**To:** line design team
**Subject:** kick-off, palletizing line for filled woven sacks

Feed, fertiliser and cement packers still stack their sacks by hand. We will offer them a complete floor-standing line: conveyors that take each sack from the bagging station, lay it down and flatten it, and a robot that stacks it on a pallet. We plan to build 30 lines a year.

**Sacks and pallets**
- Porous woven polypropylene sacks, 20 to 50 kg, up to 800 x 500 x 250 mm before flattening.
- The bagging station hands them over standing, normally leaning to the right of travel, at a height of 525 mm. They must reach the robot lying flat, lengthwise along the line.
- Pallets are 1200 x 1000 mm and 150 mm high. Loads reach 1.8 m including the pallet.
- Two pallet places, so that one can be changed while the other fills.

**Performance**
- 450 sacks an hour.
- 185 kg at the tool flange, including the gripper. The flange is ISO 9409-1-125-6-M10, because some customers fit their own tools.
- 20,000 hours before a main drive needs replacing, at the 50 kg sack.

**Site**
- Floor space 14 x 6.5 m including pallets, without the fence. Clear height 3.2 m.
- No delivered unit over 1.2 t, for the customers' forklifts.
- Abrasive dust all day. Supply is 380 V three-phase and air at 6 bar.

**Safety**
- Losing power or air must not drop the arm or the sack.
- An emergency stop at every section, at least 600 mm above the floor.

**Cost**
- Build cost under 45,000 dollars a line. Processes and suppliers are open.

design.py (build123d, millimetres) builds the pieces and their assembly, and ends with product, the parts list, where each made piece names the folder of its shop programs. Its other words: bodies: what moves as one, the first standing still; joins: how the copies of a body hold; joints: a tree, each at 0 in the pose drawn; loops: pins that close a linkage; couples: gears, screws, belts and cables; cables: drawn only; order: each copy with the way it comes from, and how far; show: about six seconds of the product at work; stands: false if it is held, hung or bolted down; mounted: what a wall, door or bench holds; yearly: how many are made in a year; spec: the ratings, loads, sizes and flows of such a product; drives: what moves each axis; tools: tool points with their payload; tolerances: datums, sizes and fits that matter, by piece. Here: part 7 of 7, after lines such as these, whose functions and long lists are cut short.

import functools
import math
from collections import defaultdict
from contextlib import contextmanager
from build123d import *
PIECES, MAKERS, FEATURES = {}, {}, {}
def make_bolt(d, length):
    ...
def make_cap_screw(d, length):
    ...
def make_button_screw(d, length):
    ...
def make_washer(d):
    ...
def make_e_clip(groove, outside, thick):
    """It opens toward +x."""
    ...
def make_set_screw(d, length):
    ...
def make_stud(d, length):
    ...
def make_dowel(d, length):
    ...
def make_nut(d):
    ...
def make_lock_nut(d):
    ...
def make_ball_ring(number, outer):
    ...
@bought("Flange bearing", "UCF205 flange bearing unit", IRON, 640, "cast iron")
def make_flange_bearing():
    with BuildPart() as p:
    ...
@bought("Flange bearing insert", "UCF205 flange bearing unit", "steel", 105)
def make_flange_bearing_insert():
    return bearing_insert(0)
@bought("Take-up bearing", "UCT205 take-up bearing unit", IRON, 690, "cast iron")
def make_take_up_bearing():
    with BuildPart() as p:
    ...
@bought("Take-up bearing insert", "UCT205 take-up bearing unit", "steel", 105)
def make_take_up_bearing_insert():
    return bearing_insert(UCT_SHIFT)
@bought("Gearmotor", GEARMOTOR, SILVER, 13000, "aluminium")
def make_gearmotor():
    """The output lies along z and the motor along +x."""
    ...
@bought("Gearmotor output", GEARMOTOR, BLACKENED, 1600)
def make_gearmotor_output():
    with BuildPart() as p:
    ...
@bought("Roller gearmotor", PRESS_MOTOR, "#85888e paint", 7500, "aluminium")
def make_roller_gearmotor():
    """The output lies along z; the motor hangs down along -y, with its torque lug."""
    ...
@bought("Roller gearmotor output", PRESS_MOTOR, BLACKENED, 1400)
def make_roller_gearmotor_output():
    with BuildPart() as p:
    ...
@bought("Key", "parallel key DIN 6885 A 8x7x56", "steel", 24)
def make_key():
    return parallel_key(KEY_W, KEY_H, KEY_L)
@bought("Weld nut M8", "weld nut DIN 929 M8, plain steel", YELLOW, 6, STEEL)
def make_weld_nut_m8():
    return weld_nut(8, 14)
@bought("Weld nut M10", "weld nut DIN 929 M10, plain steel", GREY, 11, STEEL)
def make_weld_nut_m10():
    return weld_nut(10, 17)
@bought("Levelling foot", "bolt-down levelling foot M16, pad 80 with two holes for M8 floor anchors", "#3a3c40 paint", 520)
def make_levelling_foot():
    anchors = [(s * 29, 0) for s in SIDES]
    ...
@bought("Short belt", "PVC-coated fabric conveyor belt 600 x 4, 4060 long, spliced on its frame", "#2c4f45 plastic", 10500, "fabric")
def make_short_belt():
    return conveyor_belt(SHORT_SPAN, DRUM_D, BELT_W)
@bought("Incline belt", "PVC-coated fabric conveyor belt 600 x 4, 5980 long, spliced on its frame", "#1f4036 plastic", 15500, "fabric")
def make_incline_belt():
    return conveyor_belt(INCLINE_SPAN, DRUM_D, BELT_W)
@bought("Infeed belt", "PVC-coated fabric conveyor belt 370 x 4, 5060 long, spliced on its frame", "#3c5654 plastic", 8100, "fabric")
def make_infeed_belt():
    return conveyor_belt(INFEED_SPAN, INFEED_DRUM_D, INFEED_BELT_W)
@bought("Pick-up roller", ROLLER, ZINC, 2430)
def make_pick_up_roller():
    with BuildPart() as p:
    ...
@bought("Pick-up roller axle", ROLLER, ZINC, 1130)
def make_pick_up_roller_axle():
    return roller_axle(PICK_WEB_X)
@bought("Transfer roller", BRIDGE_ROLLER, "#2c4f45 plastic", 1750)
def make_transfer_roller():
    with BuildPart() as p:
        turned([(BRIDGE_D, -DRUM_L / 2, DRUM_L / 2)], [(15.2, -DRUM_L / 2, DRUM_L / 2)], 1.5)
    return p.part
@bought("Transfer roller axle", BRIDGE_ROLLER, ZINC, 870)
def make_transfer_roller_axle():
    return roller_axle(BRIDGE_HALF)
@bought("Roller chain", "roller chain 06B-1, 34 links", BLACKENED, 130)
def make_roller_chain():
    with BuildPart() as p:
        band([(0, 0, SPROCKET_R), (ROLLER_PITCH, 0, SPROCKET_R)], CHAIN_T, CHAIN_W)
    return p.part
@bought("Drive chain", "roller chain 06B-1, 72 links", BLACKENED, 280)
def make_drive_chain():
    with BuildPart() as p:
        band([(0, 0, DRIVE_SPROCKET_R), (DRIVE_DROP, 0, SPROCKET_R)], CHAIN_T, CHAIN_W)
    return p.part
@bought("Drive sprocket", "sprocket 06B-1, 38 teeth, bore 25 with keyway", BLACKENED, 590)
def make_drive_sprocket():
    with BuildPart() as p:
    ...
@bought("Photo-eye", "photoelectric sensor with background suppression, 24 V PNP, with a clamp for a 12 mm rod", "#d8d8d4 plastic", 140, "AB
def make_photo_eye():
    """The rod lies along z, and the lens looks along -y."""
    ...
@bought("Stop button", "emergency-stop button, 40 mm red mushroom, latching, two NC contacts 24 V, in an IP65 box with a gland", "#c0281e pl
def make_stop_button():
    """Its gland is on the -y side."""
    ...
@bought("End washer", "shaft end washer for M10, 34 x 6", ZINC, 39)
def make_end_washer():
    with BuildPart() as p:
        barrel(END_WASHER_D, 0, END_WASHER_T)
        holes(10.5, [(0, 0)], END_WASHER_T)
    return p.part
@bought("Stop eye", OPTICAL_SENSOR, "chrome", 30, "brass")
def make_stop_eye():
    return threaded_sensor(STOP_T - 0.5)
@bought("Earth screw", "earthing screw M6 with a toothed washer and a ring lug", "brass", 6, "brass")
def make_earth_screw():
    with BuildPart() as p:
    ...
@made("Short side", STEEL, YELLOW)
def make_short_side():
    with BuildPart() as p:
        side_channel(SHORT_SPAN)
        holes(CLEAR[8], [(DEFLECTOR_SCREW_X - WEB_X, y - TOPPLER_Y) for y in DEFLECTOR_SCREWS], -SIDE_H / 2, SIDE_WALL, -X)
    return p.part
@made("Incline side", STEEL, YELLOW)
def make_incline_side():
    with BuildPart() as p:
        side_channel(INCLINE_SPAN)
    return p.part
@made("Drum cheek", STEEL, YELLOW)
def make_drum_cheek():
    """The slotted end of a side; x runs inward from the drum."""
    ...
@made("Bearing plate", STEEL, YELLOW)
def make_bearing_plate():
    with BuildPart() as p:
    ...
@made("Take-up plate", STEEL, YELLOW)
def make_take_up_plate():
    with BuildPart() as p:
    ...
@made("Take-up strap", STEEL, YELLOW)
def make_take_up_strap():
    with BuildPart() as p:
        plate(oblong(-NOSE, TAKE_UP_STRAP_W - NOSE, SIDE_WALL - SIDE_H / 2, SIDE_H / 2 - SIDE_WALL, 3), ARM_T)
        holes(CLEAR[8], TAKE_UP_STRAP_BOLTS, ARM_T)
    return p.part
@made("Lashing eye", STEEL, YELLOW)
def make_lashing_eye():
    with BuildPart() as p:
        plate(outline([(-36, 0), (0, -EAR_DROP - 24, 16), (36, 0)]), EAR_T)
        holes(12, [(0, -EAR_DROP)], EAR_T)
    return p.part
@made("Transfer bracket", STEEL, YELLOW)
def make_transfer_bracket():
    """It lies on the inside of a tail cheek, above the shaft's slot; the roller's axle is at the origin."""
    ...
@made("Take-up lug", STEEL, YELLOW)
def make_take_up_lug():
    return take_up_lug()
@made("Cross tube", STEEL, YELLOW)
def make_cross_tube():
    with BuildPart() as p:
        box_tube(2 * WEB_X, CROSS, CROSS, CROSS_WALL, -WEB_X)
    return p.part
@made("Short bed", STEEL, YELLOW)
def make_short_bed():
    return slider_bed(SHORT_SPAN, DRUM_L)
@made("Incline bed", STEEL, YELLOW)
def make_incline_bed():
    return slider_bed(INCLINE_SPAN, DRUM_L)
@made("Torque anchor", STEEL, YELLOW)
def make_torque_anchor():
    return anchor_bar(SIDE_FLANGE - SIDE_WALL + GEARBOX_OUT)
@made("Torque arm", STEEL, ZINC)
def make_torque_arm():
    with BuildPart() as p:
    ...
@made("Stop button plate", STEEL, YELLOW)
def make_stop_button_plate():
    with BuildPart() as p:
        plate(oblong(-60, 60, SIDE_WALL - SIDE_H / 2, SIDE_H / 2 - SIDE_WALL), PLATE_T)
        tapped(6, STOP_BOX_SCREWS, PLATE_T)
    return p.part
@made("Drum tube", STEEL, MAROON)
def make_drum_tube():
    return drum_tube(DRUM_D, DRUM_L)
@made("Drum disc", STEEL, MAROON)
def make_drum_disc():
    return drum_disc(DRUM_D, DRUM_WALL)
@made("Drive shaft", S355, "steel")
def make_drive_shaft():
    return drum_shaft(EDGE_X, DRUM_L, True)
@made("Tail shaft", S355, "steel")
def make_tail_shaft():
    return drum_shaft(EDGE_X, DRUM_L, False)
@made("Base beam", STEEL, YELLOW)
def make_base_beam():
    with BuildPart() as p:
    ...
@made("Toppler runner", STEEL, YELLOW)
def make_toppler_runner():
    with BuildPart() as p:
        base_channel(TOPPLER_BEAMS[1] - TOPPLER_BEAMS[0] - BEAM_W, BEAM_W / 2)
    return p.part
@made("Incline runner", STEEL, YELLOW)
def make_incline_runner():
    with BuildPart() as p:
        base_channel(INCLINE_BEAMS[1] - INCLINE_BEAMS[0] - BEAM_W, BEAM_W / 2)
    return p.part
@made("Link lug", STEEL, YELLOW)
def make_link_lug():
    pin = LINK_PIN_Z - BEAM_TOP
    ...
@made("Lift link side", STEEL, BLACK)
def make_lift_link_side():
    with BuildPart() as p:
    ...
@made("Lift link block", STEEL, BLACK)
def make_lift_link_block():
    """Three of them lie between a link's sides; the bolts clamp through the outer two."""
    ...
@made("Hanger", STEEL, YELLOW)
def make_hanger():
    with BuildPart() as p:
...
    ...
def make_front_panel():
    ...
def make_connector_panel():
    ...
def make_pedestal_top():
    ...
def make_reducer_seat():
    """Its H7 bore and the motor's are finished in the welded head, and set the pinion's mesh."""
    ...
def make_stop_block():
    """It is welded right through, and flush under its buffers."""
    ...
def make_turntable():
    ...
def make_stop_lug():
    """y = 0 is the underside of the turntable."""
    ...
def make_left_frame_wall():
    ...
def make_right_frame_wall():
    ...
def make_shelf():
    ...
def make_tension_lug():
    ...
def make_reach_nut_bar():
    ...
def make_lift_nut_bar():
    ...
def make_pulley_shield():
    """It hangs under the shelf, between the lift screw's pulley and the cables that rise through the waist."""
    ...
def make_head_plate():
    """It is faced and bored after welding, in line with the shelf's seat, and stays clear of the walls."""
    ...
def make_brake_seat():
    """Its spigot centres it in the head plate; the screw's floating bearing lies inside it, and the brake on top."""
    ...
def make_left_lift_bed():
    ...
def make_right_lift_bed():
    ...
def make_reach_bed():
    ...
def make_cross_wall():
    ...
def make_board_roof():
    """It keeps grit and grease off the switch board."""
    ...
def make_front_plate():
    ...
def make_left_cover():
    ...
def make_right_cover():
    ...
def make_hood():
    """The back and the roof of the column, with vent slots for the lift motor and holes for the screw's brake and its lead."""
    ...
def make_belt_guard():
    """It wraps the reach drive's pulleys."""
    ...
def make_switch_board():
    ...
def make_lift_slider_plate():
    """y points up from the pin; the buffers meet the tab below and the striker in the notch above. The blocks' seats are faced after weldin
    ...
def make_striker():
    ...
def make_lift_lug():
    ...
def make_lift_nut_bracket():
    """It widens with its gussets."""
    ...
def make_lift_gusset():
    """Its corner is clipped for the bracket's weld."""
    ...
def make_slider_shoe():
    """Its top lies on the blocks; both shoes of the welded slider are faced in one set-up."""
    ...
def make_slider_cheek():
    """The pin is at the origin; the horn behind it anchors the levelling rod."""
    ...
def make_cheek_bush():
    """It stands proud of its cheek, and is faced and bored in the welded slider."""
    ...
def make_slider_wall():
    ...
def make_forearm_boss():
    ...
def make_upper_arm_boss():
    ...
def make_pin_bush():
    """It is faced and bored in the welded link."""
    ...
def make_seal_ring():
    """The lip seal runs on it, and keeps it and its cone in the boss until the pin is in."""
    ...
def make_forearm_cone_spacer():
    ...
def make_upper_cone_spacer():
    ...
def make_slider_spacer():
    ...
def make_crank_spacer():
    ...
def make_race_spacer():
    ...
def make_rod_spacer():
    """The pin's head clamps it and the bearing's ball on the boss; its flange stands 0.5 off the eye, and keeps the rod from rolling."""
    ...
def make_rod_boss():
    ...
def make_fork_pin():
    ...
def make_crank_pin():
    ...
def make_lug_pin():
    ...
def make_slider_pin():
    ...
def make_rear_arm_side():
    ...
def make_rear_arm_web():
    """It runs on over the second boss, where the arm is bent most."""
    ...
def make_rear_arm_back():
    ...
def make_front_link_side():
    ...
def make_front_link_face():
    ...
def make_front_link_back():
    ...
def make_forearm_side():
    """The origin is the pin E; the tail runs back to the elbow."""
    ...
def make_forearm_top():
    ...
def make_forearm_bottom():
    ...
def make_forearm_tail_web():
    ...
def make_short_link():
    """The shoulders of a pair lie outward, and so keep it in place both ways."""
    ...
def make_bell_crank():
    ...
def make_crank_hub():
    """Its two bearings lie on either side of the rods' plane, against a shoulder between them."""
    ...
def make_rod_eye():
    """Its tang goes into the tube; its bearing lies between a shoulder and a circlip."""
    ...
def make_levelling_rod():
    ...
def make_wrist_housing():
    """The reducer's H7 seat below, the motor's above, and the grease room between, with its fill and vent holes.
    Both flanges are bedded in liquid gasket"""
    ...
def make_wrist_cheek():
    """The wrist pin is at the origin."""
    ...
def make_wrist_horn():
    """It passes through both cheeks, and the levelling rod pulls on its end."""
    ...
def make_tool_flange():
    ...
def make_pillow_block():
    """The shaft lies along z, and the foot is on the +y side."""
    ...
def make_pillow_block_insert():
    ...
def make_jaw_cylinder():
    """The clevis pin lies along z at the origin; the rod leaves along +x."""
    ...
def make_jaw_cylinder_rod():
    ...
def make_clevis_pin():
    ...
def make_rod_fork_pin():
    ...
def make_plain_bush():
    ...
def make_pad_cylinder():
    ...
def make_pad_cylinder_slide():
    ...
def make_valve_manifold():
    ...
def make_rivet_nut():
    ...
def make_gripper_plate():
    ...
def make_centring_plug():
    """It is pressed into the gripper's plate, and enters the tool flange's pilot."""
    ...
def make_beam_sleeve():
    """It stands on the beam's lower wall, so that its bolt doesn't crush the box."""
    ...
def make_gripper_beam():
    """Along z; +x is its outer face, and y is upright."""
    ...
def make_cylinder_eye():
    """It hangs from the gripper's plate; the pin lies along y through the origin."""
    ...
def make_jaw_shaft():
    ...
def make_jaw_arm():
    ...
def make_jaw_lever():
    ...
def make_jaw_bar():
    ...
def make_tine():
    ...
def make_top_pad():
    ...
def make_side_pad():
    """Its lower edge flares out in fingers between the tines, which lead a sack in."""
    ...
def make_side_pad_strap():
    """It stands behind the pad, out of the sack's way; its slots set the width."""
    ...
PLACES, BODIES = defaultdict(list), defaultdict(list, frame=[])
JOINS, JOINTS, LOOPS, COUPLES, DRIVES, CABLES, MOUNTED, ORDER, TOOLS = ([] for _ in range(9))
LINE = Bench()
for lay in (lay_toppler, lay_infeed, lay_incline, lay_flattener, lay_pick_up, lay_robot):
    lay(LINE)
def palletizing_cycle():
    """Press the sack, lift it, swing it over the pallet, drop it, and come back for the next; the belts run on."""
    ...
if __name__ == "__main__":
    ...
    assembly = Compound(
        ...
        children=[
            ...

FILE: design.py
            *[place * make_screw_brake_hub() for place in PLACES["Screw brake hub"]],  # Screw brake hub
            *[place * make_screw_pulley() for place in PLACES["Screw pulley"]],  # Screw pulley
            *[place * make_reach_motor_pulley() for place in PLACES["Reach motor pulley"]],  # Reach motor pulley
            *[place * make_lift_motor_pulley() for place in PLACES["Lift motor pulley"]],  # Lift motor pulley
            *[place * make_timing_belt() for place in PLACES["Timing belt"]],  # Timing belt
            *[place * make_taper_cup() for place in PLACES["Taper cup"]],  # Taper cup
            *[place * make_taper_cone() for place in PLACES["Taper cone"]],  # Taper cone
            *[place * make_lip_seal() for place in PLACES["Lip seal"]],  # Lip seal
            *[place * make_grease_nipple() for place in PLACES["Grease nipple"]],  # Grease nipple
            *[place * make_circlip() for place in PLACES["Circlip"]],  # Circlip
            *[place * make_link_bearing() for place in PLACES["Link bearing"]],  # Link bearing
            *[place * make_link_bearing_race() for place in PLACES["Link bearing race"]],  # Link bearing race
            *[place * make_short_link_bearing() for place in PLACES["Short link bearing"]],  # Short link bearing
            *[place * make_short_link_bearing_race() for place in PLACES["Short link bearing race"]],  # Short link bearing race
            *[place * make_rod_bearing() for place in PLACES["Rod bearing"]],  # Rod bearing
            *[place * make_rod_bearing_ball() for place in PLACES["Rod bearing ball"]],  # Rod bearing ball
            *[place * make_shim() for place in PLACES["Shim"]],  # Shim
            *[place * make_locknut() for place in PLACES["Locknut"]],  # Locknut
            *[place * make_screw_locknut() for place in PLACES["Screw locknut"]],  # Screw locknut
            *[place * make_rod_pin() for place in PLACES["Rod pin"]],  # Rod pin
            *[place * make_cover_knob() for place in PLACES["Cover knob"]],  # Cover knob
            *[place * make_crash_buffer() for place in PLACES["Crash buffer"]],  # Crash buffer
            *[place * make_buffer() for place in PLACES["Buffer"]],  # Buffer
            *[place * make_wide_buffer() for place in PLACES["Wide buffer"]],  # Wide buffer
            *[place * make_proximity_switch() for place in PLACES["Proximity switch"]],  # Proximity switch
            *[place * make_waist_switch() for place in PLACES["Waist switch"]],  # Waist switch
            *[place * make_belt_eye() for place in PLACES["Belt eye"]],  # Belt eye
            *[place * make_cable_clip() for place in PLACES["Cable clip"]],  # Cable clip
            *[place * make_grease_plug() for place in PLACES["Grease plug"]],  # Grease plug
            *[place * make_base_plug() for place in PLACES["Base plug"]],  # Base plug
            *[place * make_air_inlet() for place in PLACES["Air inlet"]],  # Air inlet
            *[place * make_air_gauge() for place in PLACES["Air gauge"]],  # Air gauge
            *[place * make_grommet() for place in PLACES["Grommet"]],  # Grommet
            *[place * make_lead_grommet() for place in PLACES["Lead grommet"]],  # Lead grommet
            *[place * make_board_spacer() for place in PLACES["Board spacer"]],  # Board spacer
            *[place * make_plinth_channel() for place in PLACES["Plinth channel"]],  # Plinth channel
            *[place * make_plinth_plate() for place in PLACES["Plinth plate"]],  # Plinth plate
            *[place * make_anchor_tube() for place in PLACES["Anchor tube"]],  # Anchor tube
            *[place * make_corner_post() for place in PLACES["Corner post"]],  # Corner post
            *[place * make_post_cap() for place in PLACES["Post cap"]],  # Post cap
            *[place * make_side_panel() for place in PLACES["Side panel"]],  # Side panel
            *[place * make_front_panel() for place in PLACES["Front panel"]],  # Front panel
            *[place * make_connector_panel() for place in PLACES["Connector panel"]],  # Connector panel
            *[place * make_pedestal_top() for place in PLACES["Pedestal top"]],  # Pedestal top
            *[place * make_reducer_seat() for place in PLACES["Reducer seat"]],  # Reducer seat
            *[place * make_stop_block() for place in PLACES["Stop block"]],  # Stop block
            *[place * make_turntable() for place in PLACES["Turntable"]],  # Turntable
            *[place * make_stop_lug() for place in PLACES["Stop lug"]],  # Stop lug
            *[place * make_left_frame_wall() for place in PLACES["Left frame wall"]],  # Left frame wall
            *[place * make_right_frame_wall() for place in PLACES["Right frame wall"]],  # Right frame wall
            *[place * make_shelf() for place in PLACES["Shelf"]],  # Shelf
            *[place * make_tension_lug() for place in PLACES["Tension lug"]],  # Tension lug
            *[place * make_reach_nut_bar() for place in PLACES["Reach nut bar"]],  # Reach nut bar
            *[place * make_lift_nut_bar() for place in PLACES["Lift nut bar"]],  # Lift nut bar
            *[place * make_pulley_shield() for place in PLACES["Pulley shield"]],  # Pulley shield
            *[place * make_head_plate() for place in PLACES["Head plate"]],  # Head plate
            *[place * make_brake_seat() for place in PLACES["Brake seat"]],  # Brake seat
            *[place * make_left_lift_bed() for place in PLACES["Left lift bed"]],  # Left lift bed
            *[place * make_right_lift_bed() for place in PLACES["Right lift bed"]],  # Right lift bed
            *[place * make_reach_bed() for place in PLACES["Reach bed"]],  # Reach bed
            *[place * make_cross_wall() for place in PLACES["Cross wall"]],  # Cross wall
            *[place * make_board_roof() for place in PLACES["Board roof"]],  # Board roof
            *[place * make_front_plate() for place in PLACES["Front plate"]],  # Front plate
            *[place * make_left_cover() for place in PLACES["Left cover"]],  # Left cover
            *[place * make_right_cover() for place in PLACES["Right cover"]],  # Right cover
            *[place * make_hood() for place in PLACES["Hood"]],  # Hood

            *[place * make_belt_guard() for place in PLACES["Belt guard"]],  # Belt guard
            *[place * make_switch_board() for place in PLACES["Switch board"]],  # Switch board
            *[place * make_lift_slider_plate() for place in PLACES["Lift slider plate"]],  # Lift slider plate
            *[place * make_striker() for place in PLACES["Striker"]],  # Striker
            *[place * make_lift_lug() for place in PLACES["Lift lug"]],  # Lift lug
            *[place * make_lift_nut_bracket() for place in PLACES["Lift nut bracket"]],  # Lift nut bracket
            *[place * make_lift_gusset() for place in PLACES["Lift gusset"]],  # Lift gusset
            *[place * make_slider_shoe() for place in PLACES["Slider shoe"]],  # Slider shoe
            *[place * make_slider_cheek() for place in PLACES["Slider cheek"]],  # Slider cheek
            *[place * make_cheek_bush() for place in PLACES["Cheek bush"]],  # Cheek bush
            *[place * make_slider_wall() for place in PLACES["Slider wall"]],  # Slider wall
            *[place * make_forearm_boss() for place in PLACES["Forearm boss"]],  # Forearm boss
            *[place * make_upper_arm_boss() for place in PLACES["Upper arm boss"]],  # Upper arm boss
            *[place * make_pin_bush() for place in PLACES["Pin bush"]],  # Pin bush
            *[place * make_seal_ring() for place in PLACES["Seal ring"]],  # Seal ring
            *[place * make_forearm_cone_spacer() for place in PLACES["Forearm cone spacer"]],  # Forearm cone spacer
            *[place * make_upper_cone_spacer() for place in PLACES["Upper cone spacer"]],  # Upper cone spacer
            *[place * make_slider_spacer() for place in PLACES["Slider spacer"]],  # Slider spacer
            *[place * make_crank_spacer() for place in PLACES["Crank spacer"]],  # Crank spacer
            *[place * make_race_spacer() for place in PLACES["Race spacer"]],  # Race spacer
            *[place * make_rod_spacer() for place in PLACES["Rod spacer"]],  # Rod spacer
            *[place * make_rod_boss() for place in PLACES["Rod boss"]],  # Rod boss
            *[place * make_fork_pin() for place in PLACES["Fork pin"]],  # Fork pin
            *[place * make_crank_pin() for place in PLACES["Crank pin"]],  # Crank pin
            *[place * make_lug_pin() for place in PLACES["Lug pin"]],  # Lug pin
            *[place * make_slider_pin() for place in PLACES["Slider pin"]],  # Slider pin
            *[place * make_rear_arm_side() for place in PLACES["Rear arm side"]],  # Rear arm side
            *[place * make_rear_arm_web() for place in PLACES["Rear arm web"]],  # Rear arm web
            *[place * make_rear_arm_back() for place in PLACES["Rear arm back"]],  # Rear arm back
            *[place * make_front_link_side() for place in PLACES["Front link side"]],  # Front link side
            *[place * make_front_link_face() for place in PLACES["Front link face"]],  # Front link face
            *[place * make_front_link_back() for place in PLACES["Front link back"]],  # Front link back
            *[place * make_forearm_side() for place in PLACES["Forearm side"]],  # Forearm side
            *[place * make_forearm_top() for place in PLACES["Forearm top"]],  # Forearm top
            *[place * make_forearm_bottom() for place in PLACES["Forearm bottom"]],  # Forearm bottom
            *[place * make_forearm_tail_web() for place in PLACES["Forearm tail web"]],  # Forearm tail web
            *[place * make_short_link() for place in PLACES["Short link"]],  # Short link
            *[place * make_bell_crank() for place in PLACES["Bell crank"]],  # Bell crank
            *[place * make_crank_hub() for place in PLACES["Crank hub"]],  # Crank hub
            *[place * make_rod_eye() for place in PLACES["Rod eye"]],  # Rod eye
            *[place * make_levelling_rod() for place in PLACES["Levelling rod"]],  # Levelling rod
            *[place * make_wrist_housing() for place in PLACES["Wrist housing"]],  # Wrist housing
            *[place * make_wrist_cheek() for place in PLACES["Wrist cheek"]],  # Wrist cheek
            *[place * make_wrist_horn() for place in PLACES["Wrist horn"]],  # Wrist horn
            *[place * make_tool_flange() for place in PLACES["Tool flange"]],  # Tool flange
            *[place * make_pillow_block() for place in PLACES["Pillow block"]],  # Pillow block
            *[place * make_pillow_block_insert() for place in PLACES["Pillow block insert"]],  # Pillow block insert
            *[place * make_jaw_cylinder() for place in PLACES["Jaw cylinder"]],  # Jaw cylinder
            *[place * make_jaw_cylinder_rod() for place in PLACES["Jaw cylinder rod"]],  # Jaw cylinder rod
            *[place * make_clevis_pin() for place in PLACES["Clevis pin"]],  # Clevis pin
            *[place * make_rod_fork_pin() for place in PLACES["Rod fork pin"]],  # Rod fork pin
            *[place * make_plain_bush() for place in PLACES["Plain bush"]],  # Plain bush
            *[place * make_pad_cylinder() for place in PLACES["Pad cylinder"]],  # Pad cylinder
            *[place * make_pad_cylinder_slide() for place in PLACES["Pad cylinder slide"]],  # Pad cylinder slide
            *[place * make_valve_manifold() for place in PLACES["Valve manifold"]],  # Valve manifold
            *[place * make_rivet_nut() for place in PLACES["Rivet nut"]],  # Rivet nut
            *[place * make_gripper_plate() for place in PLACES["Gripper plate"]],  # Gripper plate
            *[place * make_centring_plug() for place in PLACES["Centring plug"]],  # Centring plug
            *[place * make_beam_sleeve() for place in PLACES["Beam sleeve"]],  # Beam sleeve
            *[place * make_gripper_beam() for place in PLACES["Gripper beam"]],  # Gripper beam
            *[place * make_cylinder_eye() for place in PLACES["Cylinder eye"]],  # Cylinder eye
            *[place * make_jaw_shaft() for place in PLACES["Jaw shaft"]],  # Jaw shaft
            *[place * make_jaw_arm() for place in PLACES["Jaw arm"]],  # Jaw arm
            *[place * make_jaw_lever() for place in PLACES["Jaw lever"]],  # Jaw lever
            *[place * make_jaw_bar() for place in PLACES["Jaw bar"]],  # Jaw bar
            *[place * make_tine() for place in PLACES["Tine"]],  # Tine
            *[place * make_top_pad() for place in PLACES["Top pad"]],  # Top pad
            *[place * make_side_pad() for place in PLACES["Side pad"]],  # Side pad
            *[place * make_side_pad_strap() for place in PLACES["Side pad strap"]],  # Side pad strap
            *[place * make_nut(16) for place in PLACES["Nut M16"]],  # Nut M16
            *[place * make_stud(16, 160) for place in PLACES["Stud M16x160"]],  # Stud M16x160
            *[place * make_bolt(16, 65) for place in PLACES["Bolt M16x65"]],  # Bolt M16x65
            *[place * make_bolt(10, 25) for place in PLACES["Bolt M10x25"]],  # Bolt M10x25
            *[place * make_set_screw(6, 6) for place in PLACES["Set screw M6x6"]],  # Set screw M6x6
            *[place * make_stud(16, 120) for place in PLACES["Stud M16x120"]],  # Stud M16x120
            *[place * make_bolt(8, 20) for place in PLACES["Bolt M8x20"]],  # Bolt M8x20
            *[place * make_bolt(12, 25) for place in PLACES["Bolt M12x25"]],  # Bolt M12x25
            *[place * make_bolt(8, 16) for place in PLACES["Bolt M8x16"]],  # Bolt M8x16
            *[place * make_bolt(16, 55) for place in PLACES["Bolt M16x55"]],  # Bolt M16x55
            *[place * make_button_screw(8, 20) for place in PLACES["Button screw M8x20"]],  # Button screw M8x20
            *[place * make_lock_nut(8) for place in PLACES["Lock nut M8"]],  # Lock nut M8
            *[place * make_bolt(6, 20) for place in PLACES["Bolt M6x20"]],  # Bolt M6x20
            *[place * make_bolt(8, 25) for place in PLACES["Bolt M8x25"]],  # Bolt M8x25
            *[place * make_ball_ring(6004, True) for place in PLACES["Bearing 6004 outer ring"]],  # Bearing 6004 outer ring
            *[place * make_ball_ring(6004, False) for place in PLACES["Bearing 6004 inner ring"]],  # Bearing 6004 inner ring
            *[place * make_button_screw(6, 12) for place in PLACES["Button screw M6x12"]],  # Button screw M6x12
            *[place * make_bolt(10, 20) for place in PLACES["Bolt M10x20"]],  # Bolt M10x20
            *[place * make_bolt(16, 90) for place in PLACES["Bolt M16x90"]],  # Bolt M16x90
            *[place * make_stud(16, 190) for place in PLACES["Stud M16x190"]],  # Stud M16x190
            *[place * make_washer(12) for place in PLACES["Washer M12"]],  # Washer M12
            *[place * make_cap_screw(8, 20) for place in PLACES["Cap screw M8x20"]],  # Cap screw M8x20
            *[place * make_set_screw(8, 12) for place in PLACES["Set screw M8x12"]],  # Set screw M8x12
            *[place * make_button_screw(6, 8) for place in PLACES["Button screw M6x8"]],  # Button screw M6x8
            *[place * make_button_screw(6, 16) for place in PLACES["Button screw M6x16"]],  # Button screw M6x16
            *[place * make_lock_nut(6) for place in PLACES["Lock nut M6"]],  # Lock nut M6
            *[place * make_bolt(20, 50) for place in PLACES["Bolt M20x50"]],  # Bolt M20x50
            *[place * make_cap_screw(4, 10) for place in PLACES["Cap screw M4x10"]],  # Cap screw M4x10
            *[place * make_cap_screw(12, 50) for place in PLACES["Cap screw M12x50"]],  # Cap screw M12x50
            *[place * make_cap_screw(8, 25) for place in PLACES["Cap screw M8x25"]],  # Cap screw M8x25
            *[place * make_cap_screw(16, 50) for place in PLACES["Cap screw M16x50"]],  # Cap screw M16x50
            *[place * make_cap_screw(12, 45) for place in PLACES["Cap screw M12x45"]],  # Cap screw M12x45
            *[place * make_cap_screw(4, 20) for place in PLACES["Cap screw M4x20"]],  # Cap screw M4x20
            *[place * make_button_screw(10, 25) for place in PLACES["Button screw M10x25"]],  # Button screw M10x25
            *[place * make_dowel(8, 16) for place in PLACES["Dowel 8x16"]],  # Dowel 8x16
            *[place * make_dowel(10, 30) for place in PLACES["Dowel 10x30"]],  # Dowel 10x30
            *[place * make_set_screw(8, 10) for place in PLACES["Set screw M8x10"]],  # Set screw M8x10
            *[place * make_cap_screw(8, 40) for place in PLACES["Cap screw M8x40"]],  # Cap screw M8x40
            *[place * make_bolt(8, 40) for place in PLACES["Bolt M8x40"]],  # Bolt M8x40
            *[place * make_nut(8) for place in PLACES["Nut M8"]],  # Nut M8
            *[place * make_cap_screw(8, 30) for place in PLACES["Cap screw M8x30"]],  # Cap screw M8x30
            *[place * make_cap_screw(6, 12) for place in PLACES["Cap screw M6x12"]],  # Cap screw M6x12
            *[place * make_cap_screw(10, 35) for place in PLACES["Cap screw M10x35"]],  # Cap screw M10x35
            *[place * make_button_screw(8, 30) for place in PLACES["Button screw M8x30"]],  # Button screw M8x30
            *[place * make_cap_screw(8, 110) for place in PLACES["Cap screw M8x110"]],  # Cap screw M8x110
            *[place * make_cap_screw(8, 35) for place in PLACES["Cap screw M8x35"]],  # Cap screw M8x35
            *[place * make_cap_screw(6, 16) for place in PLACES["Cap screw M6x16"]],  # Cap screw M6x16
            *[place * make_cap_screw(10, 25) for place in PLACES["Cap screw M10x25"]],  # Cap screw M10x25
            *[place * make_dowel(10, 24) for place in PLACES["Dowel 10x24"]],  # Dowel 10x24
            *[place * make_bolt(10, 110) for place in PLACES["Bolt M10x110"]],  # Bolt M10x110
            *[place * make_lock_nut(10) for place in PLACES["Lock nut M10"]],  # Lock nut M10
            *[place * make_e_clip(12, 23, 1.3) for place in PLACES["E-clip 12"]],  # E-clip 12
            *[place * make_cap_screw(10, 110) for place in PLACES["Cap screw M10x110"]],  # Cap screw M10x110
            *[place * make_cap_screw(6, 20) for place in PLACES["Cap screw M6x20"]],  # Cap screw M6x20
            *[place * make_cap_screw(6, 65) for place in PLACES["Cap screw M6x65"]],  # Cap screw M6x65
            *[place * make_button_screw(8, 16) for place in PLACES["Button screw M8x16"]],  # Button screw M8x16
            *[place * make_cap_screw(6, 35) for place in PLACES["Cap screw M6x35"]],  # Cap screw M6x35
        ]
    )

product = {
    "name": "Woven-sack palletizing line",
    "yearly": 30,

    "pieces": PIECES,
    "bodies": BODIES,
    "joins": JOINS,
    "joints": JOINTS,
    "loops": LOOPS,
    "couples": COUPLES,
    "drives": DRIVES,
    "tools": TOOLS,
    # The turning frame is screwed up and clocked square before it is painted. Its twelve dowel holes are drilled and reamed through
    # the wall into the piece behind it, and the pieces are stamped as one set
    "tolerances": {"together": [[f"{hand} frame wall", piece] for hand in ("Left", "Right") for piece in ("Turntable", f"{hand} lift bed", "Reach bed")]},
    # The cabinet, with the PLC and the drivers, stands apart, and a fence goes round the robot and the pick-up. Each rail has its breaker there.
    # The stop buttons on the cabinet, the infeed (two), the toppler, the incline, the flattener (two) and the pick-up lie in series on both channels of the safety relay (6 mm cables, 4 x 0.75).
    # It opens the contactors of both power rails and of the brake rail, and trips the servo drivers' safe-torque-off inputs.
    # The pedestal, the turning frame and each conveyor have an earth screw and a 4 mm wire.
    # 380 V three-phase, 32 A, servo rail: drivers of the waist and the reach (9 A, 27 A peak each) and the lift (12 A, 36 A peak), by the
    #   12 mm cables (4 x 2.5 and a brake pair) from the power plug; wrist driver (2.5 A, 7.5 A peak) by an 8 mm cable (4 x 1).
    # 380 V three-phase, 10 A, conveyor rail: an inverter and an 8 mm cable (4 x 1, with earth) to each of the six geared motors.
    # 24 V, 6 A, brake rail: the three motors' spring-applied brakes, 1 A each, from the drivers' brake relays; and the lift screw's
    #   own brake, 2.1 A, by a 6 mm lead from the brake pair at the lift motor's plug.
    # 5 V from each driver: its absolute encoder, by an 8 mm screened cable from the signal plug.
    # 24 V, 2 A, control rail; the waist's two overtravel switches by 4 mm cables from
    #   the signal plug; and by the 10 mm cable from that plug the switch board, which feeds, through its fuse, the sliders' four overtravel switches
    #   and the belt's eye (4 mm cables) and the gripper's manifold (7 mm cable), with its valves, its pressure switch and the cylinders' reed switches (3 mm leads).
    # Air, 6 bar: from the inlet by a 4 mm tube to the gauge, by the 10 mm tube to the manifold, and by two tubes to each of the four cylinders.
    "cables": CABLES,
    "order": ORDER,  # screws in the robot's tapped holes go in with thread-locking compound
    "show": palletizing_cycle(),
    "stands": False,
    "mounted": MOUNTED,  # floor anchors hold the plinth and each of the conveyors' feet
    "spec": {
        "grams": 1_800_000,
        "mates": [["Tool flange-1", "PCD 125"]],
        "volts": 380,
        "watts": 3500,  # the mean draw of motors that add up to 14 kW
        "loads": [{"on": "Tool flange-1", "newtons": 1815, "way": [0, 0, -1]}],
    },
}
